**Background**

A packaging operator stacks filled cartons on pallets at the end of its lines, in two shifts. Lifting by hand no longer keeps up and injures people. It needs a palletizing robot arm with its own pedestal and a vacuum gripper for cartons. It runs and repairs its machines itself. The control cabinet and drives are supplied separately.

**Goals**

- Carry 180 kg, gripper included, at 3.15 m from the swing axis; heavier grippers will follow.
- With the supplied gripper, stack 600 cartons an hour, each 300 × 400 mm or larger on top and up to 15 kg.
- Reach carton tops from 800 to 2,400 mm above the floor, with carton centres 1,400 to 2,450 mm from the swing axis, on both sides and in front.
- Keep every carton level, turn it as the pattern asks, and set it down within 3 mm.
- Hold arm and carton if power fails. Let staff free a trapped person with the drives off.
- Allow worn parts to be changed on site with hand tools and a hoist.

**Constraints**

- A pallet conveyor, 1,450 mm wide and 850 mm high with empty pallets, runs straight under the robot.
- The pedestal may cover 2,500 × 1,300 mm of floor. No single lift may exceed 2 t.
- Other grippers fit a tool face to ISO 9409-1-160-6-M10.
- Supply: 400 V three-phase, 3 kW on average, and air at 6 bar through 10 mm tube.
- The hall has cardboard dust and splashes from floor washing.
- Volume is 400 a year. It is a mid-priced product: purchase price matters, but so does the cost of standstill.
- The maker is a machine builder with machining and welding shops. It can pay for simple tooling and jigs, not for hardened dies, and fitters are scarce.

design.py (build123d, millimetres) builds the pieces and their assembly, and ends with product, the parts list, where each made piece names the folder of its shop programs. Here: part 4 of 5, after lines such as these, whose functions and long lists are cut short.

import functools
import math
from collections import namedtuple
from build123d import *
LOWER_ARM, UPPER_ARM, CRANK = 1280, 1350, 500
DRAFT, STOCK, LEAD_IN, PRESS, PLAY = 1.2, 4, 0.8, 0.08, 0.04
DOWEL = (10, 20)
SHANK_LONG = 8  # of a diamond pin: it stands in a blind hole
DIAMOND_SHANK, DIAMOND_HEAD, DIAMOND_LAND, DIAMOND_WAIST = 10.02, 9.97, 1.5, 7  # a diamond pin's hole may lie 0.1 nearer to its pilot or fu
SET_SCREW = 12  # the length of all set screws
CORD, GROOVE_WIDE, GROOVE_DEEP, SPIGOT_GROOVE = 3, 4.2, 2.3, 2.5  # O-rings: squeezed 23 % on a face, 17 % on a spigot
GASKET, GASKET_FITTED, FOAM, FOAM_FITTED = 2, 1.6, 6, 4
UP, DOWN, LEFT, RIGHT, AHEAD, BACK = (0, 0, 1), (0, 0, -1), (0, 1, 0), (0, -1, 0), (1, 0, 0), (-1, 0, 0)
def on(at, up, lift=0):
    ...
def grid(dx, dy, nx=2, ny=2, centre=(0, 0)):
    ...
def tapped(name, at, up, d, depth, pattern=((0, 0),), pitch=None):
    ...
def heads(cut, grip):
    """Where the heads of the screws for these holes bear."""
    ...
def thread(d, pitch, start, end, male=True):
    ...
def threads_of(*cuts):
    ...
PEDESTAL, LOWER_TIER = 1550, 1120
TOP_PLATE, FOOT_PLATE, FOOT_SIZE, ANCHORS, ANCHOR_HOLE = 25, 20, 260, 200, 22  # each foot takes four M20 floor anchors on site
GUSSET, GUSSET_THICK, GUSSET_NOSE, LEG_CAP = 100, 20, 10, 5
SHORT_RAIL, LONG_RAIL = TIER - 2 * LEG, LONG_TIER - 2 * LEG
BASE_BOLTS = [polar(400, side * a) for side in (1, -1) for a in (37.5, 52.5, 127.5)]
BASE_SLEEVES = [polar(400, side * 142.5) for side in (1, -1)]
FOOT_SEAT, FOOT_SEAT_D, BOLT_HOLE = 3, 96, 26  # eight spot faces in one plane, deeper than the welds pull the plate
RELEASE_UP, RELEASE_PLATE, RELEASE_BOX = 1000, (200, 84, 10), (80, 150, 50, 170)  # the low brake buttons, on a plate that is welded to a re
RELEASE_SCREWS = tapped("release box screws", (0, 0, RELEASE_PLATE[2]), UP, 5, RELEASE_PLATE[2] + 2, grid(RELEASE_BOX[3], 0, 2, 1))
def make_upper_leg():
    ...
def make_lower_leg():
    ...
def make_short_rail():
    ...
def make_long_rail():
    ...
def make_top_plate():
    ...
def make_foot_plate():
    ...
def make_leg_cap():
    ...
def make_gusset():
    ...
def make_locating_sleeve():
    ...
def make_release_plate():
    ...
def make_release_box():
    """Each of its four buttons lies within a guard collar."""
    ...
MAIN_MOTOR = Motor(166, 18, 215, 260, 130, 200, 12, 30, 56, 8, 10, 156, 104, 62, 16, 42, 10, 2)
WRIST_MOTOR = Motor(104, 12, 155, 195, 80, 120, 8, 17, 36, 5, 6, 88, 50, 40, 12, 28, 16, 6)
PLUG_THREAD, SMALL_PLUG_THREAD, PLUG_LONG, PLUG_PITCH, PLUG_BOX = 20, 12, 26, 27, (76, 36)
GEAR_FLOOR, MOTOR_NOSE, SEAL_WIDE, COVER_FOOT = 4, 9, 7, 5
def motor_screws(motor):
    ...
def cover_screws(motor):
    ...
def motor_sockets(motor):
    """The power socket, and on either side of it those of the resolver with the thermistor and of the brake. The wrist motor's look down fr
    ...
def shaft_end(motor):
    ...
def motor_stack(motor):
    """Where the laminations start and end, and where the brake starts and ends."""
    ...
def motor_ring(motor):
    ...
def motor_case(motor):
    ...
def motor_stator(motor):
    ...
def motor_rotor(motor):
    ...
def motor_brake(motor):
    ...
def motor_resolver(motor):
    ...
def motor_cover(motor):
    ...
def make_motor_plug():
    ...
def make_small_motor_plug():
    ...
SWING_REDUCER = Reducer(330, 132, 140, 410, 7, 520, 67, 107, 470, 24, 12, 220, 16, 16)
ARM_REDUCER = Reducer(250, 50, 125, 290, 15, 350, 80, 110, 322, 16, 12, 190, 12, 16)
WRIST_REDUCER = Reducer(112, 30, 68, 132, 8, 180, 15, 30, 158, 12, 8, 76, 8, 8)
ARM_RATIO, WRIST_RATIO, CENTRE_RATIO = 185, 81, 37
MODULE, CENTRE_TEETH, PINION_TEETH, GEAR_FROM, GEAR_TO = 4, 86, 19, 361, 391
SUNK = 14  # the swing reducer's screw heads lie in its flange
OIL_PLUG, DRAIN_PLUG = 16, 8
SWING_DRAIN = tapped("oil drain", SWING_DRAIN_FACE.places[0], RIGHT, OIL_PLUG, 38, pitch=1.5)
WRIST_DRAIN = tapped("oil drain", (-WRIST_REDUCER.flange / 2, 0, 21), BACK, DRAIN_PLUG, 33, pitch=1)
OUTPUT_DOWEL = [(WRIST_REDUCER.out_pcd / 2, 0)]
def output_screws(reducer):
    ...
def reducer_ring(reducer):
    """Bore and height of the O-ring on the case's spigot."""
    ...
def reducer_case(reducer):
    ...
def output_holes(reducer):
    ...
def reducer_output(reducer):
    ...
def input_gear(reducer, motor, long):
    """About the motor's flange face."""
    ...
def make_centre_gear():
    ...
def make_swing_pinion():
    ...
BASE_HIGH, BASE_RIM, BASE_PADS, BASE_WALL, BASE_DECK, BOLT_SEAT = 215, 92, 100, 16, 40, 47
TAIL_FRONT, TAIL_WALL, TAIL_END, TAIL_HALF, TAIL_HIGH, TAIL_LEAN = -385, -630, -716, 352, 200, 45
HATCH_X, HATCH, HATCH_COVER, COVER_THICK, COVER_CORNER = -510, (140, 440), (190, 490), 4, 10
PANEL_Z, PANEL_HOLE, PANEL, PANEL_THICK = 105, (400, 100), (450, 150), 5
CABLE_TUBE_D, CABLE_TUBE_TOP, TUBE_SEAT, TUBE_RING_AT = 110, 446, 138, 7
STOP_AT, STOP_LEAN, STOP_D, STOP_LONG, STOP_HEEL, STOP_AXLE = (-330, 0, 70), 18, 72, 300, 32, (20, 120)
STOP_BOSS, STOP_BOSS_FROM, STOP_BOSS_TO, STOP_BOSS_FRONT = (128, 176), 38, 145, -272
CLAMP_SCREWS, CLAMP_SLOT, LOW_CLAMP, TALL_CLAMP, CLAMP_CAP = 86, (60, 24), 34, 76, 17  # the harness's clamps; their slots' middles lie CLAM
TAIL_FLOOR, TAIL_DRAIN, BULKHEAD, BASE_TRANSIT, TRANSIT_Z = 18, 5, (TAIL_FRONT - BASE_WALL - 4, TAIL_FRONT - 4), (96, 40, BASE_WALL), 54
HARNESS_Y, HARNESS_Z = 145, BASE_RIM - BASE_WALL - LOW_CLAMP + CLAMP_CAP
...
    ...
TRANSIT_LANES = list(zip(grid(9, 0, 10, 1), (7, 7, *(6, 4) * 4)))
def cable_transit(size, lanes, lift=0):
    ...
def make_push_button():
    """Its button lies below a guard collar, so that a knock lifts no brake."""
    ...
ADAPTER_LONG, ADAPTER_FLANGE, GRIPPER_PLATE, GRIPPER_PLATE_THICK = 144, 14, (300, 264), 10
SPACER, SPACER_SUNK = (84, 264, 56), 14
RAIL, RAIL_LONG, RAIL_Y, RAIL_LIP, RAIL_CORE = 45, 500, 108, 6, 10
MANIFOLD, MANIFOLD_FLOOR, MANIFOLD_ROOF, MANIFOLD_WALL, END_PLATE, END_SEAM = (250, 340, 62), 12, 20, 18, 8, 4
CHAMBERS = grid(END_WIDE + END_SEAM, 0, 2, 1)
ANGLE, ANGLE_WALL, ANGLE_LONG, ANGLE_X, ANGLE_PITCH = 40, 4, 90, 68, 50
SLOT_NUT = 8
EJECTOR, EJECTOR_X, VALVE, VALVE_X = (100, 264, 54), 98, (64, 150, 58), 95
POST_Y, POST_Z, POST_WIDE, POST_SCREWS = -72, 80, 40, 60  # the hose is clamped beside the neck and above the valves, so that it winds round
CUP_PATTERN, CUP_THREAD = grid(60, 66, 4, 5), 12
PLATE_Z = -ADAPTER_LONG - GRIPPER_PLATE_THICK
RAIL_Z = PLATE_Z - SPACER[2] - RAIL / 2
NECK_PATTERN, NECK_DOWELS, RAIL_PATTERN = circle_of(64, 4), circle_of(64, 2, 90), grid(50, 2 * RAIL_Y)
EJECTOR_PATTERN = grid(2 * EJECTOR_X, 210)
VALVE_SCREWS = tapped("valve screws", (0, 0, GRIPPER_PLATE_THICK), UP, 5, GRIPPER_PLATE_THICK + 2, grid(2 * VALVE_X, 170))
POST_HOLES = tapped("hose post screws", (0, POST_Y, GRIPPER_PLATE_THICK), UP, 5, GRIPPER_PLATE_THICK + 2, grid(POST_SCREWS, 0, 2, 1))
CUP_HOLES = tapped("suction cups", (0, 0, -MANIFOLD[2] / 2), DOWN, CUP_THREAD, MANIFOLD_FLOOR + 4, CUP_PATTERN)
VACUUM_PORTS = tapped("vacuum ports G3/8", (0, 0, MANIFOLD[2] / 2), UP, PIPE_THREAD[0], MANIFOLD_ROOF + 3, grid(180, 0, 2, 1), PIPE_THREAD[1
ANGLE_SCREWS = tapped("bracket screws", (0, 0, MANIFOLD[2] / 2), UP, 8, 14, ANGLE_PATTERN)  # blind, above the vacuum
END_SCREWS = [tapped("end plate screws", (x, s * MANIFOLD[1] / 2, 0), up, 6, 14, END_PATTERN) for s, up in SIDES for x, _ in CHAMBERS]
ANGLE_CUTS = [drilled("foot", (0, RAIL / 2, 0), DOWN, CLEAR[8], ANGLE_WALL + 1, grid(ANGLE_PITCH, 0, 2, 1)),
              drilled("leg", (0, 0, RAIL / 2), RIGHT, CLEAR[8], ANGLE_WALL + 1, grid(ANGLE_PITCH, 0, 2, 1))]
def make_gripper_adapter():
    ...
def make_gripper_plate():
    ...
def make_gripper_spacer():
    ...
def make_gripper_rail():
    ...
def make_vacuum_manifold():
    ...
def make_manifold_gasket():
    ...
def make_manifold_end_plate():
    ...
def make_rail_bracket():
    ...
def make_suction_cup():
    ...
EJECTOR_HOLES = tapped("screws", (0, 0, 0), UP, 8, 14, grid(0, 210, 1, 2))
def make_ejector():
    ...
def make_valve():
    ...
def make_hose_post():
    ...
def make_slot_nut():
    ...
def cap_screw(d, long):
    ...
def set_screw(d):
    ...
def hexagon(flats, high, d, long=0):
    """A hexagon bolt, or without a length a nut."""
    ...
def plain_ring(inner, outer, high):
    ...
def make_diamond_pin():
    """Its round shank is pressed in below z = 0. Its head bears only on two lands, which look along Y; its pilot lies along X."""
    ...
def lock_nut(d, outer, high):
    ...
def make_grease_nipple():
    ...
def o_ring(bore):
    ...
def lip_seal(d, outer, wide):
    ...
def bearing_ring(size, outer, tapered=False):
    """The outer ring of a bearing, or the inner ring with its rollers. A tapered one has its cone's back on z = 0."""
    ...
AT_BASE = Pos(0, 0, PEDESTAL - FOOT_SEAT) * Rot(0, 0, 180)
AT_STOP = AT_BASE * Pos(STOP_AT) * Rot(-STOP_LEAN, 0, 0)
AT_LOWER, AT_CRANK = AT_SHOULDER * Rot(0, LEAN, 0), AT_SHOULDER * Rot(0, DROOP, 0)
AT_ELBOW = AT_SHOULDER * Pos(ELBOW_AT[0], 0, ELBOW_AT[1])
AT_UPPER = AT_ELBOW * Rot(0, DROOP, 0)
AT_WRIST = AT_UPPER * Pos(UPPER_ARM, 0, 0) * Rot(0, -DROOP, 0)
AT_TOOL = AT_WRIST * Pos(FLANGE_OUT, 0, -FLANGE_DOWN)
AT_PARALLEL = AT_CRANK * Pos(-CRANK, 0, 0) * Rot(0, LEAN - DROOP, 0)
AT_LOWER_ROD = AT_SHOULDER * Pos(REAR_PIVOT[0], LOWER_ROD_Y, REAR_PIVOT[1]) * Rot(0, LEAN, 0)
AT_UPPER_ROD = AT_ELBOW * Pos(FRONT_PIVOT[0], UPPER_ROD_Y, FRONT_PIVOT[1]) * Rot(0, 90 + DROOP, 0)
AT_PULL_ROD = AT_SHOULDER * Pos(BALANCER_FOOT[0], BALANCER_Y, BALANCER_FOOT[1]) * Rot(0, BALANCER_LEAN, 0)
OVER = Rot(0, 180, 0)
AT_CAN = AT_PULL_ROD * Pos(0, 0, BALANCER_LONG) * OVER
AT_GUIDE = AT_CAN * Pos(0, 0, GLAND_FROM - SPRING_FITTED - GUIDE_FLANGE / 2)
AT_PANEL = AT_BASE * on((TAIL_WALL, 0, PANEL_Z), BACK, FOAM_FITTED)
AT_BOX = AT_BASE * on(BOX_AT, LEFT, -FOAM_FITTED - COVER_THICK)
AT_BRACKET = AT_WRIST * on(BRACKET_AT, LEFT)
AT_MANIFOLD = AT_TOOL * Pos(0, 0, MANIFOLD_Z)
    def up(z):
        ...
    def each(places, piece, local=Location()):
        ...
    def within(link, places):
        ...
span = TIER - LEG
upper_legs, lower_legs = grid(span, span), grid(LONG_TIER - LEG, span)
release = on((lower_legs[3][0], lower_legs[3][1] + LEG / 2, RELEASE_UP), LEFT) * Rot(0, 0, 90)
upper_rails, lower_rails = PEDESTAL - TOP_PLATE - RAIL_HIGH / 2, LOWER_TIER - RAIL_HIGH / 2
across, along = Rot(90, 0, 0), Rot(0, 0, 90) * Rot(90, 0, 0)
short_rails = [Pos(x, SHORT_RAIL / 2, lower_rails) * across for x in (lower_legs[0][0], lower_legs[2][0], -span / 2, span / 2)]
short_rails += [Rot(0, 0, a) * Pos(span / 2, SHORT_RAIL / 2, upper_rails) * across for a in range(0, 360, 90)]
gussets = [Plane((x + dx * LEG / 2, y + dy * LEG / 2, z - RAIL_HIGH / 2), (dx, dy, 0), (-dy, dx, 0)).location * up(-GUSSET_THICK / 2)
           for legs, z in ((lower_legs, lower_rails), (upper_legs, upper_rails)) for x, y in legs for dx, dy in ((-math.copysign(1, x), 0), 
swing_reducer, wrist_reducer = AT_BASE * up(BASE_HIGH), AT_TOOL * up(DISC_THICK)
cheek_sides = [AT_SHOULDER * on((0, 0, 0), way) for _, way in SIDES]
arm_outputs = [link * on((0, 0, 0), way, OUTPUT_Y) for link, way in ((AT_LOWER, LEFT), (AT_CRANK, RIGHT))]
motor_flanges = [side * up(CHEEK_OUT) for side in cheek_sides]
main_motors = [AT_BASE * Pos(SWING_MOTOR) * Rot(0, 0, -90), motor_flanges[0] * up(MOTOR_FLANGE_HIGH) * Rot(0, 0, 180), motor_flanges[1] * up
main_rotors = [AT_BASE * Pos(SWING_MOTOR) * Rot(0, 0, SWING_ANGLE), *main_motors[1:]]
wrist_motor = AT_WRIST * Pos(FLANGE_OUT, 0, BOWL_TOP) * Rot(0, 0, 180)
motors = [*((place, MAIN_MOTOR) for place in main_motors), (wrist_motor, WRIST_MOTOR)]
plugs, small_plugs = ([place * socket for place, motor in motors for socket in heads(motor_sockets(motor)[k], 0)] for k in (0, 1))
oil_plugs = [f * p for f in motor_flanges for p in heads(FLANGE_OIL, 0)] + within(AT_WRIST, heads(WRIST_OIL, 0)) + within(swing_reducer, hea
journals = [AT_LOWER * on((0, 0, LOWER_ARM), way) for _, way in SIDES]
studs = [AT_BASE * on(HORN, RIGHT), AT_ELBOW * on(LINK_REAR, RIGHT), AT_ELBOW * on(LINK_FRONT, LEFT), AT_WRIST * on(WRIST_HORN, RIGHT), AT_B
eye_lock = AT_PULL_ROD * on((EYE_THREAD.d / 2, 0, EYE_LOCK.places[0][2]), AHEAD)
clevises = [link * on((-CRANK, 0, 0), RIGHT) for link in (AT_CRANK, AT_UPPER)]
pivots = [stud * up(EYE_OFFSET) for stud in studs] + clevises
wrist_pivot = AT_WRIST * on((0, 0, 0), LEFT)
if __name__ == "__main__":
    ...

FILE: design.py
    sleeves = [p * up(STACK) for p in clevises] + [wrist_pivot * up(WRIST_STACK)]
    pins = [p * up(-CLEVIS_OUT) for p in clevises] + [wrist_pivot * up(-WRIST_RIGHT)]
    washers = [p * side * up(stack - WASHER_LONG) for p, stack in (*((p, STACK) for p in pivots), (wrist_pivot, WRIST_STACK)) for side in (OVER, Location())]
    wrist_bearings = [wrist_pivot * side * up(WASHER_LONG - WRIST_STACK) for side in (Location(), OVER)]
    link_bearings = [journals[1] * up(JOURNAL_STEP), journals[1] * up(JOURNAL_NUT) * OVER]
    rod_eyes = [rod * end for rod, long in ((AT_LOWER_ROD, LOWER_ARM), (AT_UPPER_ROD, UPPER_ARM)) for end in (Location(), up(long) * OVER)]
    all_eyes = [*rod_eyes, AT_PULL_ROD, AT_PARALLEL, AT_PARALLEL * up(LOWER_ARM)]
    small_seals = [eye * on((0, 0, 0), RIGHT, EYE_WIDE / 2) for eye in all_eyes] + [wrist_pivot * side * up(TIP_HALF) for side in (OVER, Location())]
    greased = [*zip(all_eyes, map(eye_grease, [EYE_R] * 5 + [ROD_EYE_R] * 2)), (AT_UPPER, TIP_GREASE), (AT_UPPER, ELBOW_GREASE), (AT_ELBOW, LINK_GREASE), (AT_CAN, HEAD_GREASE)]
    diamond_pins = [AT_TOOL * Pos(*OUTPUT_DOWEL[0], DISC_THICK) * OVER, AT_TOOL * Pos(TOOL_DOWEL[0]), AT_TOOL * Pos(*NECK_DOWELS[1], -ADAPTER_LONG) * Rot(0, 0, 90) * OVER]
    spring_seats = [AT_GUIDE * side * up(GUIDE_HALF) for side in (OVER, Location())]
    shoulder_buffers, elbow_buffers = (within(AT_BASE, on_ledge(*entry)) for entry in LEDGE_BUFFERS)
    arm_buffers = [AT_LOWER * FORK_BUFFER, AT_UPPER * TAIL_BUFFER]

    buffer_screws = [link * p for link, cut in (*((AT_BASE, cut) for cut in BUFFER_HOLES), (AT_LOWER, FORK_BUFFER_HOLES), (AT_UPPER, TAIL_BUFFER_HOLES)) for p in heads(cut, BUFFER_PLATE)]
    base_transits = [AT_BASE * on((BULKHEAD[0], y, TRANSIT_Z), AHEAD) for _, y, _ in BASE_HARNESS]
    shaft_lock = AT_WRIST * Pos(0, SHAFT_LOCK.places[0][1], (PIN_SEAT - PLAY) / 2)
    deck = AT_TOOL * up(-ADAPTER_LONG)
    manifold_ends = [AT_MANIFOLD * Pos(x, 0, 0) * Rot(0, 0, a) * on((0, 0, 0), RIGHT, MANIFOLD[1] / 2) for a in (180, 0) for x, _ in CHAMBERS]
    angles = [AT_TOOL * Rot(0, 0, a) * Pos(x, RAIL_Y + RAIL / 2, RAIL_Z - RAIL / 2) for a in (0, 180) for x in (-ANGLE_X, ANGLE_X)]
    slot_nuts = [AT_TOOL * Pos(0, y, RAIL_Z + RAIL / 2 - RAIL_LIP) for y in (RAIL_Y, -RAIL_Y)] + [a * on((0, -RAIL_LIP, RAIL / 2), LEFT) for a in angles]

    assembly = Compound(children=[
        *each([Pos(p) for p in lower_legs], make_foot_plate()),  # Foot plate
        *each([Pos(*p, FOOT_PLATE) for p in lower_legs], make_lower_leg()),  # Lower leg
        *each([Pos(*p, LOWER_TIER - LEG_CAP) for p in lower_legs], make_leg_cap()),  # Leg cap
        *each([Pos(-LONG_RAIL / 2, y, lower_rails) * along for y in (-span / 2, span / 2)], make_long_rail()),  # Long rail
        *each(short_rails, make_short_rail()),  # Short rail
        *each([Pos(*p, LOWER_TIER) for p in upper_legs], make_upper_leg()),  # Upper leg
        *each(gussets, make_gusset()),  # Gusset
        AT_BASE * up(FOOT_SEAT - TOP_PLATE) * make_top_plate(),  # Top plate-1
        release * make_release_plate(),  # Release plate-1
        release * up(RELEASE_PLATE[2]) * make_release_box(),  # Release box-1
        *each(within(release, heads(RELEASE_SCREWS, 4)), cap_screw(5, 12)),  # Release box screw
        *each([AT_BASE * Pos(p) for p in BASE_SLEEVES], make_locating_sleeve()),  # Locating sleeve

        AT_BASE * make_base(),  # Base-1
        *each([AT_BASE * Pos(*p, z) for z in (BOLT_SEAT, FOOT_SEAT - TOP_PLATE - 4) for p in BASE_BOLTS], plain_ring(25, 44, 4)),  # Base washer
        *each([AT_BASE * Pos(*p, BOLT_SEAT + 4) for p in BASE_BOLTS], hexagon(36, 15, 24, 110)),  # Base bolt
        *each([AT_BASE * Pos(*p, FOOT_SEAT - TOP_PLATE - 4) for p in BASE_BOLTS], hexagon(36, 21.5, 24), OVER),  # Base nut
        swing_reducer * make_cable_tube(),  # Cable tube-1
        swing_reducer * up(TUBE_RING_AT) * o_ring(CABLE_TUBE.reliefs[0][0]),  # Cable tube O-ring-1
        AT_BASE * up(CABLE_TUBE_TOP) * make_tube_liner(),  # Tube liner-1
        AT_STOP * make_stop_pin(),  # Stop pin-1
        AT_BASE * on((STOP_BOSS_FRONT - 1, 0, STOP_AT[2]), BACK) * plain_ring(0, *STOP_AXLE),  # Stop pin axle-1
        *each([AT_BASE * on(p, DOWN) * Rot(0, 0, 90) for p in BASE_HARNESS], cable_clamp(LOW_CLAMP)),  # Base cable clamp
        base_transits[0] * cable_transit(BASE_TRANSIT, POWER_LANES, HARNESS_Z - TRANSIT_Z),  # Power transit-1
        base_transits[1] * cable_transit(BASE_TRANSIT, SIGNAL_LANES, HARNESS_Z - TRANSIT_Z),  # Signal transit-1
        *each([AT_BASE * Pos(p) * Rot(0, 0, a) for p, a in FRAME_HARNESS], cable_clamp(TALL_CLAMP)),  # Frame cable clamp
        *each([AT_BASE * p for cut in BASE_HARNESS_SCREWS + FRAME_HARNESS_SCREWS for p in heads(cut, 4)], cap_screw(5, 12)),  # Cable clamp screw
        AT_BASE * Pos(HATCH_X, 0, TAIL_HIGH - (FOAM - FOAM_FITTED) / 2) * make_hatch_gasket(),  # Hatch gasket-1
        AT_BASE * Pos(HATCH_X, 0, TAIL_HIGH + FOAM_FITTED) * make_hatch_cover(),  # Hatch cover-1
        *each(within(AT_BASE, heads(HATCH_SCREWS, FOAM_FITTED + COVER_THICK)), cap_screw(6, 18)),  # Hatch screw
        AT_PANEL * up(-(FOAM + FOAM_FITTED) / 2) * make_connector_gasket(),  # Connector gasket-1
        AT_PANEL * make_connector_plate(),  # Connector plate-1
        *each(within(AT_BASE, heads(PANEL_SCREWS, PANEL_THICK + FOAM_FITTED)), cap_screw(6, 18)),  # Connector plate screw
        AT_PANEL * Pos(*POWER_SOCKET_AT, PANEL_THICK) * make_power_socket(),  # Power socket-1
        *each(within(AT_PANEL, heads(SOCKET_SCREWS, 4)), cap_screw(4, 12)),  # Power socket screw
        *each(within(AT_PANEL, heads(ROUND_SOCKETS, 0)), make_round_socket()),  # Signal socket
        AT_PANEL * heads(AIR_PORT, 0)[0] * make_bulkhead_union(),  # Bulkhead union-1
        *each(within(AT_MANIFOLD, heads(VACUUM_PORTS, 0)), make_air_union()),  # Air union
        *each(within(AT_PANEL, heads(ROUND_SOCKETS, -PANEL_THICK)), hexagon(30, 10, PLUG_THREAD), OVER),  # Socket nut
        AT_PANEL * heads(AIR_PORT, -PANEL_THICK)[0] * OVER * hexagon(24, 6, AIR_PORT.d),  # Union nut-1
        AT_PANEL * heads(EARTH_STUD, 0)[0] * cap_screw(6, 16),  # Earth screw-1
        AT_BASE * heads(BASE_EARTH, 0)[0] * cap_screw(6, 10),  # Base earth screw-1
        AT_PANEL * heads(EARTH_STUD, -PANEL_THICK)[0] * OVER * hexagon(10, 7, 6),  # Earth nut-1

        swing_reducer * reducer_case(SWING_REDUCER),  # Swing reducer case-1
        swing_reducer * reducer_output(SWING_REDUCER),  # Swing reducer output-1
        AT_BASE * Rot(0, 0, SWING_ANGLE) * make_centre_gear(),  # Centre gear-1
        main_rotors[0] * make_swing_pinion(),  # Swing pinion-1
        swing_reducer * up(reducer_ring(SWING_REDUCER)[1]) * o_ring(reducer_ring(SWING_REDUCER)[0]),  # Swing reducer O-ring-1
        *each(within(AT_BASE, heads(SWING_BOLTS, -BASE_DECK)), cap_screw(16, 65), OVER),  # Swing output screw
        *each(within(AT_BASE, heads(SWING_CASE_SCREWS, CASE_SEAT - SKIRT_FROM - SUNK)), cap_screw(12, 45)),  # Swing case screw
        AT_BASE * make_frame(),  # Frame-1
        AT_BASE * up(FLOOR_TO - 4 - TUBE_SEAL[2]) * lip_seal(*TUBE_SEAL),  # Cable tube seal-1
        *each(shoulder_buffers, buffer_block(SHOULDER_BUFFER)),  # Buffer
        *each(shoulder_buffers, buffer_plate(SHOULDER_BUFFER)),  # Buffer plate
        *each(elbow_buffers, buffer_block(ELBOW_BUFFER)),  # Elbow buffer
        *each(elbow_buffers, buffer_plate(ELBOW_BUFFER)),  # Elbow buffer plate
        *each(arm_buffers, buffer_block(ARM_BUFFER)),  # Arm buffer
        *each(arm_buffers, buffer_plate(ARM_BUFFER)),  # Arm buffer plate
        *each(buffer_screws, cap_screw(6, 16)),  # Buffer screw
        *each(oil_plugs, make_oil_plug()),  # Oil plug
        *each([AT_BASE * p for cut in (ARM_OIL, *SWING_OIL) for p in heads(cut, 0)], taper_plug(LEVEL_PLUG, 12, 3)),  # Level plug
        *each([AT_BASE * Pos(0, -LEDGE_IN - FRAME_WALL, CABLE_WAY), AT_BASE * Pos(0, 2 - CHEEK_OUT, 0)], make_cheek_grommet()),  # Cheek grommet

        AT_BASE * on((BOX_WINDOW[0], -LEDGE_IN, BOX_WINDOW[1]), RIGHT) * cable_transit(TRANSIT, TRANSIT_LANES),  # Cable grommet-1
        AT_BOX * make_board_cover(),  # Board cover-1
        AT_BOX * up(COVER_THICK - (FOAM - FOAM_FITTED) / 2) * make_board_cover_gasket(),  # Board cover gasket-1
        *each(within(AT_BASE, heads(BOX_SCREWS, FOAM_FITTED + COVER_THICK)), cap_screw(6, 18)),  # Board cover screw
        AT_BASE * heads(LANYARD_SCREW, 0)[0] * cap_screw(5, 8),  # Lanyard screw-1
        *each([AT_BOX * Pos(p) for p in STANDOFFS], make_standoff()),  # Standoff
        AT_BOX * Pos(*MEASURING_AT, STANDOFF) * make_measurement_board(),  # Measurement board-1
        AT_BOX * Pos(*BRAKE_AT, STANDOFF) * make_brake_release_board(),  # Brake release board-1
        *each([AT_BOX * Pos(*p, STANDOFF + BOARD_THICK) for p in STANDOFFS], cap_screw(3, 6)),  # Board screw
        *each([AT_BOX * Pos(p) * OVER for p in BUTTONS], make_push_button()),  # Brake release button
        *each([AT_BOX * Pos(*p, COVER_THICK) for p in BUTTONS], hexagon(16, 5, BUTTON_THREAD)),  # Button nut
        AT_BOX * Pos(*BATTERY_AT, COVER_THICK) * Rot(0, 0, 90) * make_battery_pack(),  # Battery pack-1
        *each([AT_BOX * Pos(p) for p in BATTERY_STUDS], plain_ring(0, 5, 16)),  # Battery stud
        *each([AT_BOX * Pos(*p, COVER_THICK + 4) for p in BATTERY_STUDS], hexagon(8, 6.2, 5)),  # Battery nut

        *each(cheek_sides, reducer_case(ARM_REDUCER), up(OUTPUT_Y)),  # Arm reducer case
        *each(arm_outputs, reducer_output(ARM_REDUCER)),  # Arm reducer output
        *each(main_rotors[1:], input_gear(ARM_REDUCER, MAIN_MOTOR, 110)),  # Arm input gear
        *each(main_rotors, cap_screw(MAIN_MOTOR.end_screw, 16), heads(shaft_end(MAIN_MOTOR), GEAR_FLOOR)[0]),  # Main gear screw
        *each(arm_outputs, o_ring(HUB_RINGS[0]), up(-GROOVE_DEEP / 2)),  # Inner hub O-ring
        *each(arm_outputs, o_ring(HUB_RINGS[1]), up(-GROOVE_DEEP / 2)),  # Outer hub O-ring
        *each(cheek_sides, o_ring(reducer_ring(ARM_REDUCER)[0]), up(OUTPUT_Y + reducer_ring(ARM_REDUCER)[1])),  # Arm reducer O-ring
        *each([AT_BASE * p for cut in ARM_CASE_SCREWS for p in heads(cut, ARM_REDUCER.flange_to - ARM_REDUCER.flange_from)], cap_screw(12, 50)),  # Arm case screw
        *each([out * Pos(*p, ARM_REDUCER.long) for out in arm_outputs for p in output_screws(ARM_REDUCER)], cap_screw(16, 150)),  # Arm output screw
        *each(motor_flanges, make_motor_flange()),  # Motor flange
        *each(motor_flanges, o_ring(FLANGE_RING), up(GROOVE_DEEP / 2)),  # Motor flange O-ring
        *each([AT_BASE * p for cut in FLANGE_SCREWS for p in heads(cut, MOTOR_FLANGE_RIM)], cap_screw(10, 35)),  # Motor flange screw
        *each(main_motors, motor_case(MAIN_MOTOR)),  # Main motor case
        *each(main_motors, motor_stator(MAIN_MOTOR)),  # Main motor stator
        *each(main_rotors, motor_rotor(MAIN_MOTOR)),  # Main motor rotor
        *each([m * up(z) for m in main_motors for z in (0, motor_stack(MAIN_MOTOR)[3])], plain_ring(MAIN_MOTOR.shaft + PLAY, MAIN_MOTOR.bearing, MAIN_MOTOR.bearing_wide)),  # Main motor bearing
        *each(main_motors, motor_brake(MAIN_MOTOR)),  # Main motor brake
        *each(main_motors, lip_seal(MAIN_MOTOR.shaft, MAIN_MOTOR.seal, SEAL_WIDE), up(-MOTOR_NOSE)),  # Main motor seal
        *each(main_motors, motor_resolver(MAIN_MOTOR)),  # Main motor resolver
        *each(main_motors, motor_cover(MAIN_MOTOR)),  # Main motor cover
        *each(main_motors, o_ring(motor_ring(MAIN_MOTOR)), up(GROOVE_DEEP / 2)),  # Main motor O-ring
        *each([m * Pos(*p, MAIN_MOTOR.flange) for m in main_motors for p in motor_screws(MAIN_MOTOR)], cap_screw(12, 35)),  # Main motor screw
        *each([place * p for place, motor in motors for p in heads(cover_screws(motor), COVER_FOOT)], cap_screw(4, 12)),  # Motor cover screw
        *each(plugs, make_motor_plug()),  # Motor plug
        *each(small_plugs, make_small_motor_plug()),  # Small motor plug

        AT_LOWER * make_lower_arm(),  # Lower arm-1
        AT_LOWER * make_fork_liner(),  # Fork liner-1
        *each([link * on(shelf, DOWN) * Rot(0, 0, 90) for link, shelf in ((AT_LOWER, SHELF_AT), (AT_UPPER, KEEL_HOLDER))], make_sleeve_holder()),  # Sleeve holder
        *each(within(AT_LOWER, heads(LOWER_HOLDER_SCREWS, 4)) + within(AT_UPPER, heads(UPPER_HOLDER_SCREWS, 4)), cap_screw(5, 12)),  # Sleeve holder screw
        AT_CRANK * make_crank(),  # Crank-1
        cheek_sides[0] * up(EAR_FACE) * bearing_ring(STEADY_BEARING, False),  # Steady bearing inner-1
        cheek_sides[0] * up(EAR_FACE) * bearing_ring(STEADY_BEARING, True),  # Steady bearing outer-1
        AT_CRANK * Pos(WEIGHT_SEAT) * make_counterweight(),  # Counterweight-1
        *each(within(AT_CRANK, heads(WEIGHT_BOLTS, WEIGHT_THICK - WEIGHT_SUNK)), cap_screw(16, 50)),  # Counterweight screw
        AT_PARALLEL * make_parallel_rod(),  # Parallel rod-1
        AT_UPPER * make_upper_arm(),  # Upper arm-1
        AT_UPPER * make_top_arm_grommet(),  # Top arm grommet-1
        AT_UPPER * make_bottom_arm_grommet(),  # Bottom arm grommet-1
        journals[0] * make_elbow_axle(),  # Elbow axle-1
        *each(within(AT_LOWER, heads(AXLE_SCREWS, AXLE_FLANGE[1])), cap_screw(8, 25)),  # Axle screw
        journals[1] * make_elbow_journal(),  # Elbow journal-1
        *each(journals, bearing_ring(ELBOW_BEARING, False, True), up(ELBOW_SEAT + ELBOW_BEARING[2]) * OVER),  # Elbow bearing cone
        *each(journals, bearing_ring(ELBOW_BEARING, True, True), up(ELBOW_SEAT + ELBOW_BEARING[2]) * OVER),  # Elbow bearing cup
        journals[0] * make_elbow_bearing_spacer(),  # Elbow bearing spacer-1
        *each(journals, lip_seal(*ELBOW_SEAL), up(ELBOW_HALF) * OVER),  # Elbow seal
        journals[1] * up(SLEEVE_END) * lock_nut(*RING_NUT),  # Ring nut-1
        *each(journals, lock_nut(*END_NUT), up(JOURNAL_NUT)),  # Journal nut
        *each(journals, make_elbow_cap(), up(CAP_SEAT)),  # Elbow cap
        *each(journals, o_ring(ELBOW_CAP.reliefs[0][0]), up(CAP_SEAT + CAP_RING_AT)),  # Elbow cap O-ring
        journals[1] * make_journal_spacer(),  # Journal spacer-1

        AT_ELBOW * make_elbow_link(),  # Elbow link-1
        *each(link_bearings, bearing_ring(LINK_BEARING, False, True)),  # Link bearing cone
        *each(link_bearings, bearing_ring(LINK_BEARING, True, True)),  # Link bearing cup
        journals[1] * make_link_bearing_spacer(),  # Link bearing spacer-1
        journals[1] * up(LINK_IN) * lip_seal(*LINK_SEAL),  # Link seal-1
        AT_LOWER_ROD * up(TUBE_START) * make_lower_rod_tube(),  # Lower rod tube-1
        AT_UPPER_ROD * up(TUBE_START) * make_upper_rod_tube(),  # Upper rod tube-1
        *each(rod_eyes, make_rod_eye()),  # Rod eye
        *each(studs, make_pivot_stud()),  # Pivot stud
        *each([*(Pos((stud * up(-STUD_WAIST_AT)).position) * up(STUD_WAIST / 2) for stud in studs), eye_lock, shaft_lock], set_screw(8), up(SET_SCREW)),  # Set screw
        *each(pivots, bearing_ring(PIVOT_BEARING, False), up(-PIVOT_BEARING[2] / 2)),  # Pivot bearing inner
        *each(pivots, bearing_ring(PIVOT_BEARING, True), up(-PIVOT_BEARING[2] / 2)),  # Pivot bearing outer
        *each(washers, make_sealing_washer()),  # Sealing washer
        *each(all_eyes, lip_seal(*LARGE_SEAL), on((0, 0, 0), LEFT, EYE_WIDE / 2 - SEAL_WIDE)),  # Large pivot seal
        *each(small_seals, lip_seal(*SMALL_SEAL), OVER),  # Small pivot seal
        *each([link * heads(cuts[0], 0)[0] for link, cuts in greased], make_grease_nipple()),  # Grease nipple
        *each([p * up(STACK) for p in pivots[:5]] + [s * up(SLEEVE_LONG) for s in sleeves], lock_nut(*PIVOT_NUT)),  # Pivot nut
        *each(pins[:2], make_clevis_pin()),  # Clevis pin
        *each(sleeves, make_clamp_sleeve()),  # Clamp sleeve
        *each(pins, cap_screw(8, 20), heads(KEEPER_HOLE, 0)[0]),  # Keeper screw

        AT_CAN * make_balancer_head(),  # Balancer head-1
        AT_CAN * make_balancer_lid(),  # Balancer lid-1
        *each(within(AT_CAN, heads(LID_HOLES, 0)), set_screw(12)),  # Lid plug
        journals[0] * up(JOURNAL_NUT - HEAD_BEARING[2]) * bearing_ring(HEAD_BEARING, False),  # Balancer bearing inner-1
        journals[0] * up(JOURNAL_NUT - HEAD_BEARING[2]) * bearing_ring(HEAD_BEARING, True),  # Balancer bearing outer-1
        AT_CAN * make_balancer_tube(),  # Balancer tube-1
        AT_CAN * make_balancer_gland(),  # Balancer gland-1
        AT_CAN * make_rod_bush(),  # Rod bush-1
        AT_CAN * up(BUSH_TO) * OVER * lip_seal(*WIPER),  # Rod wiper-1
        AT_PULL_ROD * make_balancer_eye(),  # Balancer eye-1
        AT_PULL_ROD * up(EYE_NECK) * make_rod_plug(),  # Rod plug-1
        AT_PULL_ROD * up(EYE_NECK + PLUG_HIGH) * make_balancer_rod(),  # Balancer rod-1
        AT_PULL_ROD * up(PISTON_AT) * make_balancer_piston(),  # Balancer piston-1
        AT_PULL_ROD * up(PISTON_AT + STRIP_GROOVE[2]) * make_guide_strip(),  # Guide strip-1
        AT_GUIDE * make_spring_guide(),  # Spring guide-1
        *each(spring_seats, coil_spring(OUTER_SPRING)),  # Outer spring
        *each(spring_seats, coil_spring(MIDDLE_SPRING), up(MIDDLE_SPRING.step)),  # Middle spring
        *each(spring_seats, coil_spring(INNER_SPRING), up(INNER_SPRING.step)),  # Inner spring

        AT_WRIST * make_wrist_housing(),  # Wrist housing-1
        pins[2] * make_wrist_shaft(),  # Wrist shaft-1
        *each(wrist_bearings, bearing_ring(WRIST_BEARING, False, True)),  # Wrist bearing cone
        *each(wrist_bearings, bearing_ring(WRIST_BEARING, True, True)),  # Wrist bearing cup
        wrist_pivot * make_wrist_bearing_spacer(),  # Wrist bearing spacer-1
        wrist_pivot * up(WRIST_LEFT) * make_wrist_cap(),  # Wrist cap-1
        wrist_pivot * up(WRIST_LEFT + CAP_RING_AT) * o_ring(WRIST_CAP.reliefs[0][0]),  # Wrist cap O-ring-1
        wrist_reducer * reducer_case(WRIST_REDUCER),  # Wrist reducer case-1
        wrist_reducer * reducer_output(WRIST_REDUCER),  # Wrist reducer output-1

        wrist_reducer * heads(WRIST_DRAIN, 0)[0] * taper_plug(DRAIN_PLUG, 8, 0.5),  # Drain plug-1
        wrist_motor * input_gear(WRIST_REDUCER, WRIST_MOTOR, 60),  # Wrist input gear-1
        wrist_motor * heads(shaft_end(WRIST_MOTOR), GEAR_FLOOR)[0] * cap_screw(WRIST_MOTOR.end_screw, 12),  # Wrist gear screw-1
        wrist_reducer * up(reducer_ring(WRIST_REDUCER)[1]) * o_ring(reducer_ring(WRIST_REDUCER)[0]),  # Wrist reducer O-ring-1
        *each(within(AT_WRIST, heads(WRIST_CASE_SCREWS, WRIST_REDUCER.flange_to - WRIST_REDUCER.flange_from)), cap_screw(8, 30)),  # Wrist case screw
        wrist_motor * motor_case(WRIST_MOTOR),  # Wrist motor case-1
        wrist_motor * motor_stator(WRIST_MOTOR),  # Wrist motor stator-1
        wrist_motor * motor_rotor(WRIST_MOTOR),  # Wrist motor rotor-1
        *each([wrist_motor * up(z) for z in (0, motor_stack(WRIST_MOTOR)[3])], plain_ring(WRIST_MOTOR.shaft + PLAY, WRIST_MOTOR.bearing, WRIST_MOTOR.bearing_wide)),  # Wrist motor bearing
        wrist_motor * motor_brake(WRIST_MOTOR),  # Wrist motor brake-1
        wrist_motor * up(-MOTOR_NOSE) * lip_seal(WRIST_MOTOR.shaft, WRIST_MOTOR.seal, SEAL_WIDE),  # Wrist motor seal-1
        wrist_motor * motor_resolver(WRIST_MOTOR),  # Wrist motor resolver-1
        wrist_motor * motor_cover(WRIST_MOTOR),  # Wrist motor cover-1
        wrist_motor * up(GROOVE_DEEP / 2) * o_ring(motor_ring(WRIST_MOTOR)),  # Wrist motor O-ring-1
        *each(within(AT_WRIST, heads(WRIST_MOTOR_SCREWS, WRIST_MOTOR.flange)), cap_screw(8, 25)),  # Wrist motor screw
        AT_TOOL * make_tool_disc(),  # Tool disc-1
        *each([AT_TOOL * Pos(*p, DISC_SUNK) * OVER for p in output_screws(WRIST_REDUCER)], cap_screw(8, 30)),  # Tool disc screw
        AT_TOOL * Pos(*NECK_DOWELS[0], -ADAPTER_LONG - DOWEL[1] / 2) * plain_ring(0, *DOWEL),  # Dowel-1
        *each(diamond_pins, make_diamond_pin()),  # Diamond pin
        AT_BRACKET * make_hose_bracket(),  # Hose bracket-1
        *each(within(AT_WRIST, heads(BRACKET_SCREWS, BRACKET_THICK)), cap_screw(8, 16)),  # Hose bracket screw
        AT_BRACKET * on((BRACKET_FACE, 0, USER_BOX_AT), BACK) * make_user_connector(),  # User connector-1
        AT_BRACKET * on((BRACKET_FACE, 0, HOSE_CLAMP_AT), BACK) * make_hose_holder(),  # Hose holder-1
        *each([AT_BRACKET * p for cut in BRACKET_CUTS for p in heads(cut, 4)], cap_screw(5, 12)),  # Holder screw

        AT_TOOL * make_gripper_adapter(),  # Gripper adapter-1
        *each(within(AT_TOOL, heads(TOOL_HOLES, ADAPTER_FLANGE)), cap_screw(10, 35)),  # Adapter screw
        AT_TOOL * up(PLATE_Z) * make_gripper_plate(),  # Gripper plate-1
        AT_TOOL * up(PLATE_Z - SPACER[2]) * make_gripper_spacer(),  # Gripper spacer-1
        *each([AT_TOOL * Pos(*p, PLATE_Z - SPACER[2] + SPACER_SUNK) * OVER for p in NECK_PATTERN], cap_screw(10, 70)),  # Neck screw
        *each([AT_TOOL * on((0, y, RAIL_Z), AHEAD) for y in (RAIL_Y, -RAIL_Y)], make_gripper_rail()),  # Gripper rail
        *each(slot_nuts, make_slot_nut()),  # Slot nut
        *each([AT_TOOL * Pos(*p, -ADAPTER_LONG) for p in RAIL_PATTERN], cap_screw(8, 80)),  # Rail screw
        *each([AT_TOOL * Pos(x, 0, PLATE_Z) for x in (-EJECTOR_X, EJECTOR_X)], make_ejector()),  # Ejector
        *each([AT_TOOL * Pos(*p, -ADAPTER_LONG) for p in EJECTOR_PATTERN], cap_screw(8, 20)),  # Ejector screw
        *each([deck * Pos(x, 0) for x in (-VALVE_X, VALVE_X)], make_valve()),  # Valve
        *each(within(AT_TOOL * up(PLATE_Z), heads(VALVE_SCREWS, 4)), cap_screw(5, 12)),  # Valve screw
        deck * Pos(0, POST_Y) * make_hose_post(),  # Hose post-1
        *each(within(AT_TOOL * up(PLATE_Z), heads(POST_HOLES, 4)), cap_screw(5, 12)),  # Hose post screw
        AT_MANIFOLD * make_vacuum_manifold(),  # Vacuum manifold-1
        *each(manifold_ends, make_manifold_gasket()),  # Manifold gasket
        *each(manifold_ends, make_manifold_end_plate(), up(GASKET_FITTED)),  # Manifold end plate
        *each([AT_MANIFOLD * p for cut in END_SCREWS for p in heads(cut, GASKET_FITTED + END_PLATE)], cap_screw(6, 20)),  # End plate screw
        *each(angles, make_rail_bracket()),  # Rail bracket
        *each(within(AT_MANIFOLD, heads(ANGLE_SCREWS, ANGLE_WALL)), cap_screw(8, 16)),  # Bracket foot screw
        *each([a * p * OVER for a in angles for p in heads(ANGLE_CUTS[1], -ANGLE_WALL)], cap_screw(8, 18)),  # Bracket rail screw
        *each(within(AT_MANIFOLD, heads(CUP_HOLES, 0)), make_suction_cup(), OVER),  # Suction cup
    ])

    # ------------------------------------------------------------ pieces
    def n(name, *numbers):
        return [f"{name}-{k}" for k in numbers or (1,)]

    def run(name, last, first=1):
        return n(name, *range(first, last + 1))

    def ones(*names, k=1):
        return [f"{name}-{k}" for name in names]

    def made(material, finish, *names):
        return {name: {"folder": name.lower().replace(" ", "_"), "material": material, "finish": finish} for name in names}

    def bought(text, finish, grams, material="steel", threads=None):
        return {"bought": text, "finish": finish, "material": material, "grams": grams, **({"threads": threads} if threads else {})}

    def bearing(name, rings, text, grams):
        return {f"{name} {ring}": bought(text, "steel", round(grams * {"cone": 0.72, "cup": 0.28}.get(ring, 0.5))) for ring in rings.split()}

    WHITE, GREY = "#ecebea paint", "#d8d8d6 paint"
    MAIN = "AC servo motor 400 V 5.5 kW, 32 N m at 1650 rpm, 80 N m peak, 4200 rpm at most, with shaft seal, 4 V 10 kHz resolver, thermistor and 24 V spring brake of 65 N m"
    SMALL = "AC servo motor 400 V 1.5 kW, 6 N m at 2400 rpm, 16 N m peak, 4200 rpm at most, with shaft seal, 4 V 10 kHz resolver, thermistor and 24 V spring brake of 9 N m"
    SWING_GEAR, ARM_GEAR, WRIST_GEAR = (f"cycloidal reducer {size} class, ratio {ratio}, with its input gear, two main bearings and lip seal"
                                        for size, ratio in (("RV-500C", CENTRE_RATIO), ("RV-500N", ARM_RATIO), ("RV-42N", WRIST_RATIO)))
    pieces = {
        **made("mild steel S235", GREY, "Foot plate", "Lower leg", "Leg cap", "Long rail", "Short rail", "Upper leg", "Gusset", "Top plate", "Release plate"),
        **made("ductile iron", WHITE, "Base", "Frame", "Motor flange", "Lower arm", "Crank", "Parallel rod", "Upper arm", "Elbow link", "Wrist housing"),
        **made("cast iron", WHITE, "Counterweight"),
        **made("cast steel", WHITE, "Rod eye", "Balancer eye", "Balancer head"),
        **made("structural steel S355", WHITE, "Lower rod tube", "Upper rod tube", "Balancer tube", "Balancer lid", "Balancer gland", "Stop pin"),
        **made("structural steel S355", "blackened steel", "Cable tube"),
        **made("structural steel S355", "chrome steel", "Balancer rod", "Rod plug", "Balancer piston"),
        **made("mild steel S235", WHITE, "Hatch cover", "Connector plate", "Board cover"),
        **made("mild steel S235", "black paint", "Hose bracket"),
        **made("alloy steel 42CrMo4", "blackened steel", "Elbow journal", "Journal spacer"),
        **made("alloy steel 42CrMo4", WHITE, "Elbow axle", "Pivot stud", "Clevis pin", "Wrist shaft"),
        **made("steel C45", WHITE, "Sealing washer"),
        **made("steel C45", "zinc steel", "Clamp sleeve", "Locating sleeve"),
        **made("steel C45", "steel", "Wrist bearing spacer", "Link bearing spacer", "Elbow bearing spacer"),
        **made("steel C45", "blackened steel", "Tool disc"),
        **made("spring steel", "blackened steel", "Outer spring", "Middle spring", "Inner spring"),
        **made("acetal (POM)", "#ecebea plastic", "Elbow cap", "Wrist cap", "Spring guide"),
        **made("acetal (POM)", "black plastic", "Rod bush", "Tube liner"),
        **made("rubber NBR", "black rubber", "Manifold gasket"),
        **made("foam", "black rubber", "Connector gasket", "Board cover gasket", "Hatch gasket"),
        **made("FR4", "green plastic", "Measurement board", "Brake release board"),
        **made("aluminium 6061-T6", "aluminium", "Gripper plate"),
        **made("aluminium 6063-T6", "aluminium", "Gripper rail", "Vacuum manifold", "Rail bracket"),
        **made("aluminium 6061-T6", "#26262a paint", "Gripper adapter", "Gripper spacer"),
        **made("aluminium 6061-T6", "#a3222a paint", "Manifold end plate"),
        **{f"{size} motor {part}": bought(text, finish, grams[k], material) for k, (size, text) in enumerate((("Main", MAIN), ("Wrist", SMALL)))
           for part, finish, material, grams in (("case", WHITE, "aluminium", (4600, 1700)), ("stator", "copper", "steel", (10700, 2200)), ("rotor", "steel", "steel", (5100, 900)),
                                                 ("bearing", "steel", "steel", (200, 65)), ("brake", "blackened steel", "steel", (3800, 900)),
                                                 ("resolver", "brass", "steel", (300, 150)), ("cover", WHITE, "aluminium", (900, 350)), ("seal", "black rubber", "rubber NBR", (8, 4)))},
        "Swing reducer case": bought(SWING_GEAR, GREY, 68000, threads=threads_of(SWING_DRAIN)),
        "Swing reducer output": bought(SWING_GEAR, "blackened steel", 70000, threads=threads_of(output_holes(SWING_REDUCER))),
        "Centre gear": bought(SWING_GEAR, "steel", 19000), "Swing pinion": bought(f"ground spur pinion, module {MODULE}, {PINION_TEETH} teeth, keyed", "steel", 1300),
        "Arm reducer case": bought(ARM_GEAR, "steel", 20000), "Arm reducer output": bought(ARM_GEAR, "blackened steel", 37000), "Arm input gear": bought(ARM_GEAR, "steel", 1100),
        "Wrist reducer case": bought(WRIST_GEAR, GREY, 2700, threads=threads_of(WRIST_DRAIN)), "Wrist input gear": bought(WRIST_GEAR, "steel", 180),
        "Wrist reducer output": bought(WRIST_GEAR, "blackened steel", 3600, threads=threads_of(output_holes(WRIST_REDUCER))),
        **bearing("Steady bearing", "inner outer", "sealed ball bearing 6024-2RS/C4, 120 x 180 x 28", 2100),
        **bearing("Pivot bearing", "inner outer", "spherical roller bearing 22207, 35 x 72 x 23", 440),
        **bearing("Balancer bearing", "inner outer", "sealed double-row locating roller bearing SL04 5012-PP, 60 x 95 x 46", 1240),
        **bearing("Elbow bearing", "cone cup", "tapered roller bearing 32013, 65 x 100 x 23", 630),
        **bearing("Link bearing", "cone cup", "tapered roller bearing 32012, 60 x 95 x 23", 590),
        **bearing("Wrist bearing", "cone cup", "tapered roller bearing 32007, 35 x 62 x 18", 220),
        **{name: bought(f"slotted lock nut {text}", WHITE, grams, threads=[thread(size[0], pitch, 0, size[2], False)])
           for name, text, size, pitch, grams in (("Pivot nut", "KM7", PIVOT_NUT, 1.5, 60), ("Journal nut", "KM12", END_NUT, 2, 170), ("Ring nut", "KM13", RING_NUT, 2, 200))},
        **{f"{place} seal": bought("radial shaft seal {} x {} x {} NBR".format(*size), "black rubber", grams, "rubber NBR")
           for place, size, grams in (("Cable tube", TUBE_SEAL, 80), ("Elbow", ELBOW_SEAL, 35), ("Link", LINK_SEAL, 45), ("Large pivot", LARGE_SEAL, 28), ("Small pivot", SMALL_SEAL, 17))},
        "Rod wiper": bought("rod wiper 70 x 78 x 5 in a steel case", "black rubber", 16, "rubber NBR"),
        "Guide strip": {**bought("piston guide tape 1.5 x 15, PTFE with bronze, scarf cut from the roll", "#6b4a2e plastic", 40, "PTFE"), "flexible": True},
        "Diamond pin": bought(f"diamond locating pin, hardened and ground, shank {DOWEL[0]} p6, head {DIAMOND_HEAD}, {SHANK_LONG + DOWEL[1] // 2} long", "steel", 8),
        "Grease nipple": bought("grease nipple DIN 71412 A M6", "zinc steel", 3, threads=[thread(6, 1, 0, -5.5)]),
        "Lid plug": bought("sintered breather plug M12 with a thread lock patch", "brass", 8, "brass", [thread(12, 1.75, 0, -SET_SCREW)]),
        "Cable grommet": bought("split rubber grommet with cord grip for ten cables", "black rubber", 90, "rubber EPDM"),
        **{f"{place} grommet": bought("split rubber grommet with cord grip, cut to fit", "black rubber", 110, "rubber EPDM") for place in ("Cheek", "Top arm", "Bottom arm")},
        **{f"{use} transit": bought(f"split rubber grommet with cord grip for {count} cables", "black rubber", 60, "rubber EPDM") for use, count in (("Power", "five"), ("Signal", "three"))},
        "Fork liner": bought("split edge liner for a cable way, smooth polyurethane, cut to fit", "black plastic", 55, "TPU"),
        "Sleeve holder": bought(f"split conduit holder for a {HARNESS_D} mm sleeve, with a cord grip for its five lines", "black plastic", 80, "plastic"),
        **{f"{place} cable clamp": bought(f"split cable clamp with rubber inserts, {high} high", "black plastic", high + 20, "plastic") for place, high in (("Base", LOW_CLAMP), ("Frame", TALL_CLAMP))},
        "Standoff": bought("blind self-clinching standoff M3 x 10, knurled", "zinc steel", 1, threads=threads_of(STANDOFF_THREAD)),
        "Union nut": bought("bulkhead lock nut M20x1.5", "brass", 10, "brass", [thread(AIR_PORT.d, AIR_PORT.pitch, 0, 6, False)]),
        **{name + part: bought("block buffer {} x {} x {}, polyurethane 95 Shore A, bonded to a steel plate".format(*buffer), finish, grams[k], material)
           for name, buffer, colour, grams in (("Buffer", SHOULDER_BUFFER, "#c9c9c6", (530, 400)), ("Elbow buffer", ELBOW_BUFFER, "#c9c9c6", (260, 400)), ("Arm buffer", ARM_BUFFER, "#8f98a0", (510, 690)))
           for k, (part, finish, material) in enumerate((("", f"{colour} rubber", "rubber"), (" plate", "zinc steel", "steel")))},
        "Drain plug": bought("taper screw plug DIN 906 M8x1 with sealant", GREY, 2, threads=[thread(DRAIN_PLUG, 1, -0.5, -8.5)]),
        "Oil plug": bought("screw plug DIN 908 M16x1.5 with bonded seal", "blackened steel", 30, threads=[thread(OIL_PLUG, 1.5, 0, -11)]),
        "Level plug": bought("taper screw plug DIN 906 M24x1.5 with sealant", WHITE, 32, threads=[thread(LEVEL_PLUG, 1.5, -3, -15)]),
        "Motor plug": bought("keyed motor power connector, 3 poles and earth, 630 V 30 A, 60 A peak", "zinc steel", 120, threads=[thread(PLUG_THREAD, 1.5, 0, -8)]),
        "Small motor plug": bought("round connector M12, 8 poles, 30 V 2 A, keyed for resolver or for brake", "zinc steel", 25, threads=[thread(SMALL_PLUG_THREAD, 1, 0, -8)]),
        "Power socket": bought("keyed bulkhead connector size 24 B, 690 V 40 A, 80 A peak, with seven poles of 10 A for the brakes", "grey paint", 420, "aluminium"),
        "Signal socket": bought("keyed round connector, 19 poles, 60 V 7 A", "zinc steel", 70, threads=[thread(PLUG_THREAD, 1.5, 0, -16)]),
        "Air union": bought("push-in air union G3/8", "brass", 40, "brass", [thread(*PIPE_THREAD, 0, -16)]),
        "Bulkhead union": bought("bulkhead union M20x1.5, push-in for 10 mm tube at both ends", "brass", 60, "brass", [thread(AIR_PORT.d, AIR_PORT.pitch, 0, -16)]),
        "Brake release button": bought("sealed push button 24 V 3 A with guard collar", "black plastic", 9, "plastic", [thread(BUTTON_THREAD, 0.75, 0, -12)]),
        "Battery pack": bought("lithium battery pack 7.2 V 8.5 Ah in a hard case, with protection, thermistor and keyed plug", "blue plastic", 220, "plastic"),
        "User connector": bought("user connector 24 V 4 A in a surface housing, with four keyed M8 sockets", "dark grey paint", 190, "aluminium"),
        "Release box": bought("sealed brake release box 24 V, with four guarded push buttons of 3 A, a 2 Ah battery with charger, and a sign on its lid", "#e0b020 plastic", 900, "plastic"),
        "Hose holder": bought("split cable clamp for a 10 mm tube and four 7 mm leads", "black plastic", 90, "plastic"),
        "Hose post": bought("split cable clamp for a 10 mm tube and four 7 mm leads, on a post", "black plastic", 160, "plastic"),
        "Ejector": bought("multi-stage vacuum ejector 6 bar with non-return valve, blow-off port and vacuum switch 24 V", "#1c4fa6 plastic", 1100, "aluminium", threads_of(EJECTOR_HOLES)),
        "Valve": bought("twin solenoid valve 2 x 3/2, suction normally open, blow-off normally shut, G3/8, 24 V 2 W", "black plastic", 600, "aluminium"),
        "Slot nut": bought("double slot nut M8, slot 10", "zinc steel", 55, threads=threads_of(tapped("screws", (0, 0, 0), UP, 8, SLOT_NUT, grid(ANGLE_PITCH, 0, 2, 1)))),
        "Suction cup": bought("bellows suction cup 54 with a self-closing flow valve in its M12 nipple", "#a9c928 plastic", 35, "rubber", [thread(CUP_THREAD, 1.75, 0, MANIFOLD_FLOOR)]),
        **{name: {"bought": f"ORING {bore:g}x{CORD}"} for name, bore in (
            ("Swing reducer O-ring", reducer_ring(SWING_REDUCER)[0]), ("Arm reducer O-ring", reducer_ring(ARM_REDUCER)[0]), ("Wrist reducer O-ring", reducer_ring(WRIST_REDUCER)[0]),
            ("Motor flange O-ring", FLANGE_RING), ("Main motor O-ring", motor_ring(MAIN_MOTOR)), ("Wrist motor O-ring", motor_ring(WRIST_MOTOR)),
            ("Inner hub O-ring", HUB_RINGS[0]), ("Outer hub O-ring", HUB_RINGS[1]), ("Cable tube O-ring", CABLE_TUBE.reliefs[0][0]),
            ("Elbow cap O-ring", ELBOW_CAP.reliefs[0][0]), ("Wrist cap O-ring", WRIST_CAP.reliefs[0][0]))},
        **{name: {"bought": size} for name, size in (("Base bolt", "ISO4017 M24x110"), ("Base washer", "ISO7089 M24"), ("Base nut", "ISO4032 M24"),
                                                     ("Button nut", "ISO4035 M10x0.75"), ("Socket nut", "ISO4035 M20x1.5"), ("Earth nut", "ISO7040 M6"),
                                                     ("Battery stud", "STUD M5x16"), ("Battery nut", "ISO7040 M5"), ("Set screw", f"ISO4026 M8x{SET_SCREW}"),
                                                     ("Dowel", "ISO2338 {}x{}".format(*DOWEL)), ("Stop pin axle", "ISO2338 {}x{}".format(*STOP_AXLE)))},
        # Screws of M8 and over are class 12.9. All screws and the slotted nuts go in with locking compound.
        **{f"{use} screw": {"bought": f"ISO4762 {size}"} for size, uses in {
            "M3x6": ["Board"], "M4x12": ["Power socket", "Motor cover"], "M5x8": ["Lanyard"], "M5x12": ["Holder", "Valve", "Cable clamp", "Sleeve holder", "Hose post", "Release box"],
            "M6x10": ["Base earth"], "M6x12": ["Wrist gear"], "M6x16": ["Earth", "Buffer"], "M6x18": ["Connector plate", "Board cover", "Hatch"],
            "M6x20": ["End plate"], "M8x16": ["Hose bracket", "Bracket foot"], "M8x18": ["Bracket rail"], "M8x20": ["Keeper", "Ejector"], "M8x25": ["Wrist motor", "Axle"], "M8x30": ["Wrist case", "Tool disc"],
            "M8x80": ["Rail"], "M10x16": ["Main gear"], "M10x35": ["Adapter", "Motor flange"], "M10x70": ["Neck"], "M12x35": ["Main motor"], "M12x45": ["Swing case"],
            "M12x50": ["Arm case"], "M16x65": ["Swing output"], "M16x50": ["Counterweight"], "M16x150": ["Arm output"]}.items() for use in uses}}
    for name, shape in (("Balancer tube", BALANCER_TUBE), ("Balancer gland", GLAND), ("Rod plug", ROD_PLUG)):
        pieces[name]["threads"] = shape.threads
    pieces["Balancer eye"]["threads"] = threads_of(EYE_THREAD)
    pieces["Link seal"]["bought"] += ", without garter spring"  # it lifts before the grease can push the link's cap out
    for size, motor in (("Main", MAIN_MOTOR), ("Wrist", WRIST_MOTOR)):
        pieces[f"{size} motor cover"]["threads"], pieces[f"{size} motor rotor"]["threads"] = threads_of(*motor_sockets(motor)), threads_of(shaft_end(motor))
        pieces[f"{size} motor case"]["threads"] = threads_of(cover_screws(motor))
    for use in ("Motor flange", "Main motor", "Wrist motor", "Motor cover", "Wrist case", "Axle"):  # painted with the robot
        pieces[f"{use} screw"]["finish"] = WHITE
    for use in ("Adapter", "Bracket foot", "Bracket rail"):
        pieces[f"{use} screw"]["finish"] = "zinc steel"

    # ------------------------------------------------------------ bodies and joins
    def motor_body(size, k):
        return [f"{size} motor {part}-{k}" for part in ("case", "stator", "brake", "resolver", "cover", "seal")] + n(f"{size} motor bearing", 2 * k - 1, 2 * k)

    def pivot_set(k):
        """What is clamped on the k-th stud or pin."""
        return n("Sealing washer", 2 * k - 1, 2 * k) + ones("Pivot bearing inner", "Pivot nut", k=k)

    def stud_set(k):
        return ones("Pivot stud", "Set screw", k=k) + pivot_set(k)

    def eye_set(*numbers):
        """What sits in these eyes."""
        return [copy for k in numbers for copy in ones("Pivot bearing outer", "Large pivot seal", "Small pivot seal", "Grease nipple", k=k)]

    def arm_fittings(k):
        return ones("Arm buffer", "Arm buffer plate", "Sleeve holder", k=k) + n("Buffer screw", 2 * k + 7, 2 * k + 8) + n("Sleeve holder screw", 2 * k - 1, 2 * k)

    gripper = (ones("Gripper adapter", "Gripper plate", "Gripper spacer", "Vacuum manifold", "Hose post") + run("Air union", 2) + run("Hose post screw", 2) +
               [c for name, count in (("Adapter screw", 6), ("Neck screw", 4), ("Gripper rail", 2), ("Slot nut", 6), ("Rail screw", 4), ("Ejector", 2), ("Ejector screw", 4), ("Valve", 2),
                                      ("Valve screw", 4), ("Manifold gasket", 4), ("Manifold end plate", 4), ("End plate screw", 16), ("Rail bracket", 4), ("Bracket foot screw", 8),
                                      ("Bracket rail screw", 8), ("Suction cup", 20)) for c in run(name, count)])
    bodies = {
        "base": ["Base-1"],
        "stop pin": ["Stop pin-1"],
        "frame": [*ones("Frame", "Swing reducer case", "Swing reducer O-ring", "Cable tube seal", "Cable grommet", "Board cover", "Board cover gasket", "Measurement board", "Brake release board", "Battery pack"),
                  *(c for name, count in (("Swing case screw", 24), ("Buffer", 2), ("Buffer plate", 2), ("Elbow buffer", 2), ("Elbow buffer plate", 2), ("Buffer screw", 8), ("Oil plug", 4), ("Level plug", 4),
                                          ("Motor cover screw", 12), ("Board cover screw", 6), ("Standoff", 8), ("Board screw", 8), ("Brake release button", 4), ("Button nut", 4),
                                          ("Battery stud", 2), ("Battery nut", 2), ("Cheek grommet", 2), ("Arm reducer case", 2), ("Arm reducer O-ring", 2), ("Arm case screw", 32), ("Motor flange", 2), ("Motor flange O-ring", 2),
                                          ("Motor flange screw", 32), ("Main motor O-ring", 3), ("Main motor screw", 12), ("Motor plug", 3), ("Small motor plug", 6), ("Frame cable clamp", 2)) for c in run(name, count)),
                  *(c for k in (1, 2, 3) for c in motor_body("Main", k)), *stud_set(1), *stud_set(5), *run("Cable clamp screw", 8, 5), *n("Oil plug", 6, 7), "Lanyard screw-1"],
        "centre gear": ["Centre gear-1"],
        "swing rotor": ["Main motor rotor-1", "Swing pinion-1", "Main gear screw-1"],
        "shoulder rotor": ["Main motor rotor-2", "Arm input gear-1", "Main gear screw-2"],
        "elbow rotor": ["Main motor rotor-3", "Arm input gear-2", "Main gear screw-3"],
        "lower arm": [*ones("Lower arm", "Arm reducer output", "Steady bearing outer", "Elbow axle", "Elbow journal", "Ring nut", "Journal spacer", "Link bearing spacer", "Elbow bearing spacer", "Balancer bearing inner"),
                      *run("Arm output screw", 12), *run("Axle screw", 4), *ones("Inner hub O-ring", "Outer hub O-ring", "Fork liner"), *arm_fittings(1),
                      *(c for name in ("Elbow bearing cone", "Journal nut", "Link bearing cone") for c in run(name, 2))],
        "crank": [*ones("Crank", "Steady bearing inner", "Counterweight", "Clevis pin", "Clamp sleeve", "Keeper screw"), "Arm reducer output-2", *run("Arm output screw", 24, 13),
                  *run("Counterweight screw", 4), *ones("Inner hub O-ring", "Outer hub O-ring", k=2), *pivot_set(6)],
        "parallel rod": ["Parallel rod-1", *eye_set(6, 7)],
        "upper arm": [*ones("Upper arm", "Top arm grommet", "Bottom arm grommet"), *arm_fittings(2), *run("Elbow bearing cup", 2), *run("Elbow seal", 2), *run("Wrist bearing cup", 2),
                      *ones("Clevis pin", "Clamp sleeve", "Keeper screw", k=2), *pivot_set(7), *n("Small pivot seal", 8, 9), *n("Grease nipple", 8, 9)],
        "lower rod": ["Lower rod tube-1", *n("Rod eye", 1, 2), *eye_set(1, 2)],
        "elbow link": ["Elbow link-1", "Elbow cap-2", "Elbow cap O-ring-2", "Link seal-1", "Grease nipple-10", *run("Link bearing cup", 2), *stud_set(2), *stud_set(3)],
        "upper rod": ["Upper rod tube-1", *n("Rod eye", 3, 4), *eye_set(3, 4)],
        "balancer": ones("Balancer head", "Balancer lid", "Balancer bearing outer", "Balancer tube", "Balancer gland", "Rod bush", "Rod wiper", "Elbow cap", "Elbow cap O-ring") + run("Lid plug", 2) + ["Grease nipple-11"],
        "balancer rod": [*ones("Balancer rod", "Balancer eye", "Rod plug", "Balancer piston", "Guide strip"), *eye_set(5), "Set screw-6"],
        "spring guide": ["Spring guide-1", *run("Outer spring", 2), *run("Middle spring", 2), *run("Inner spring", 2)],
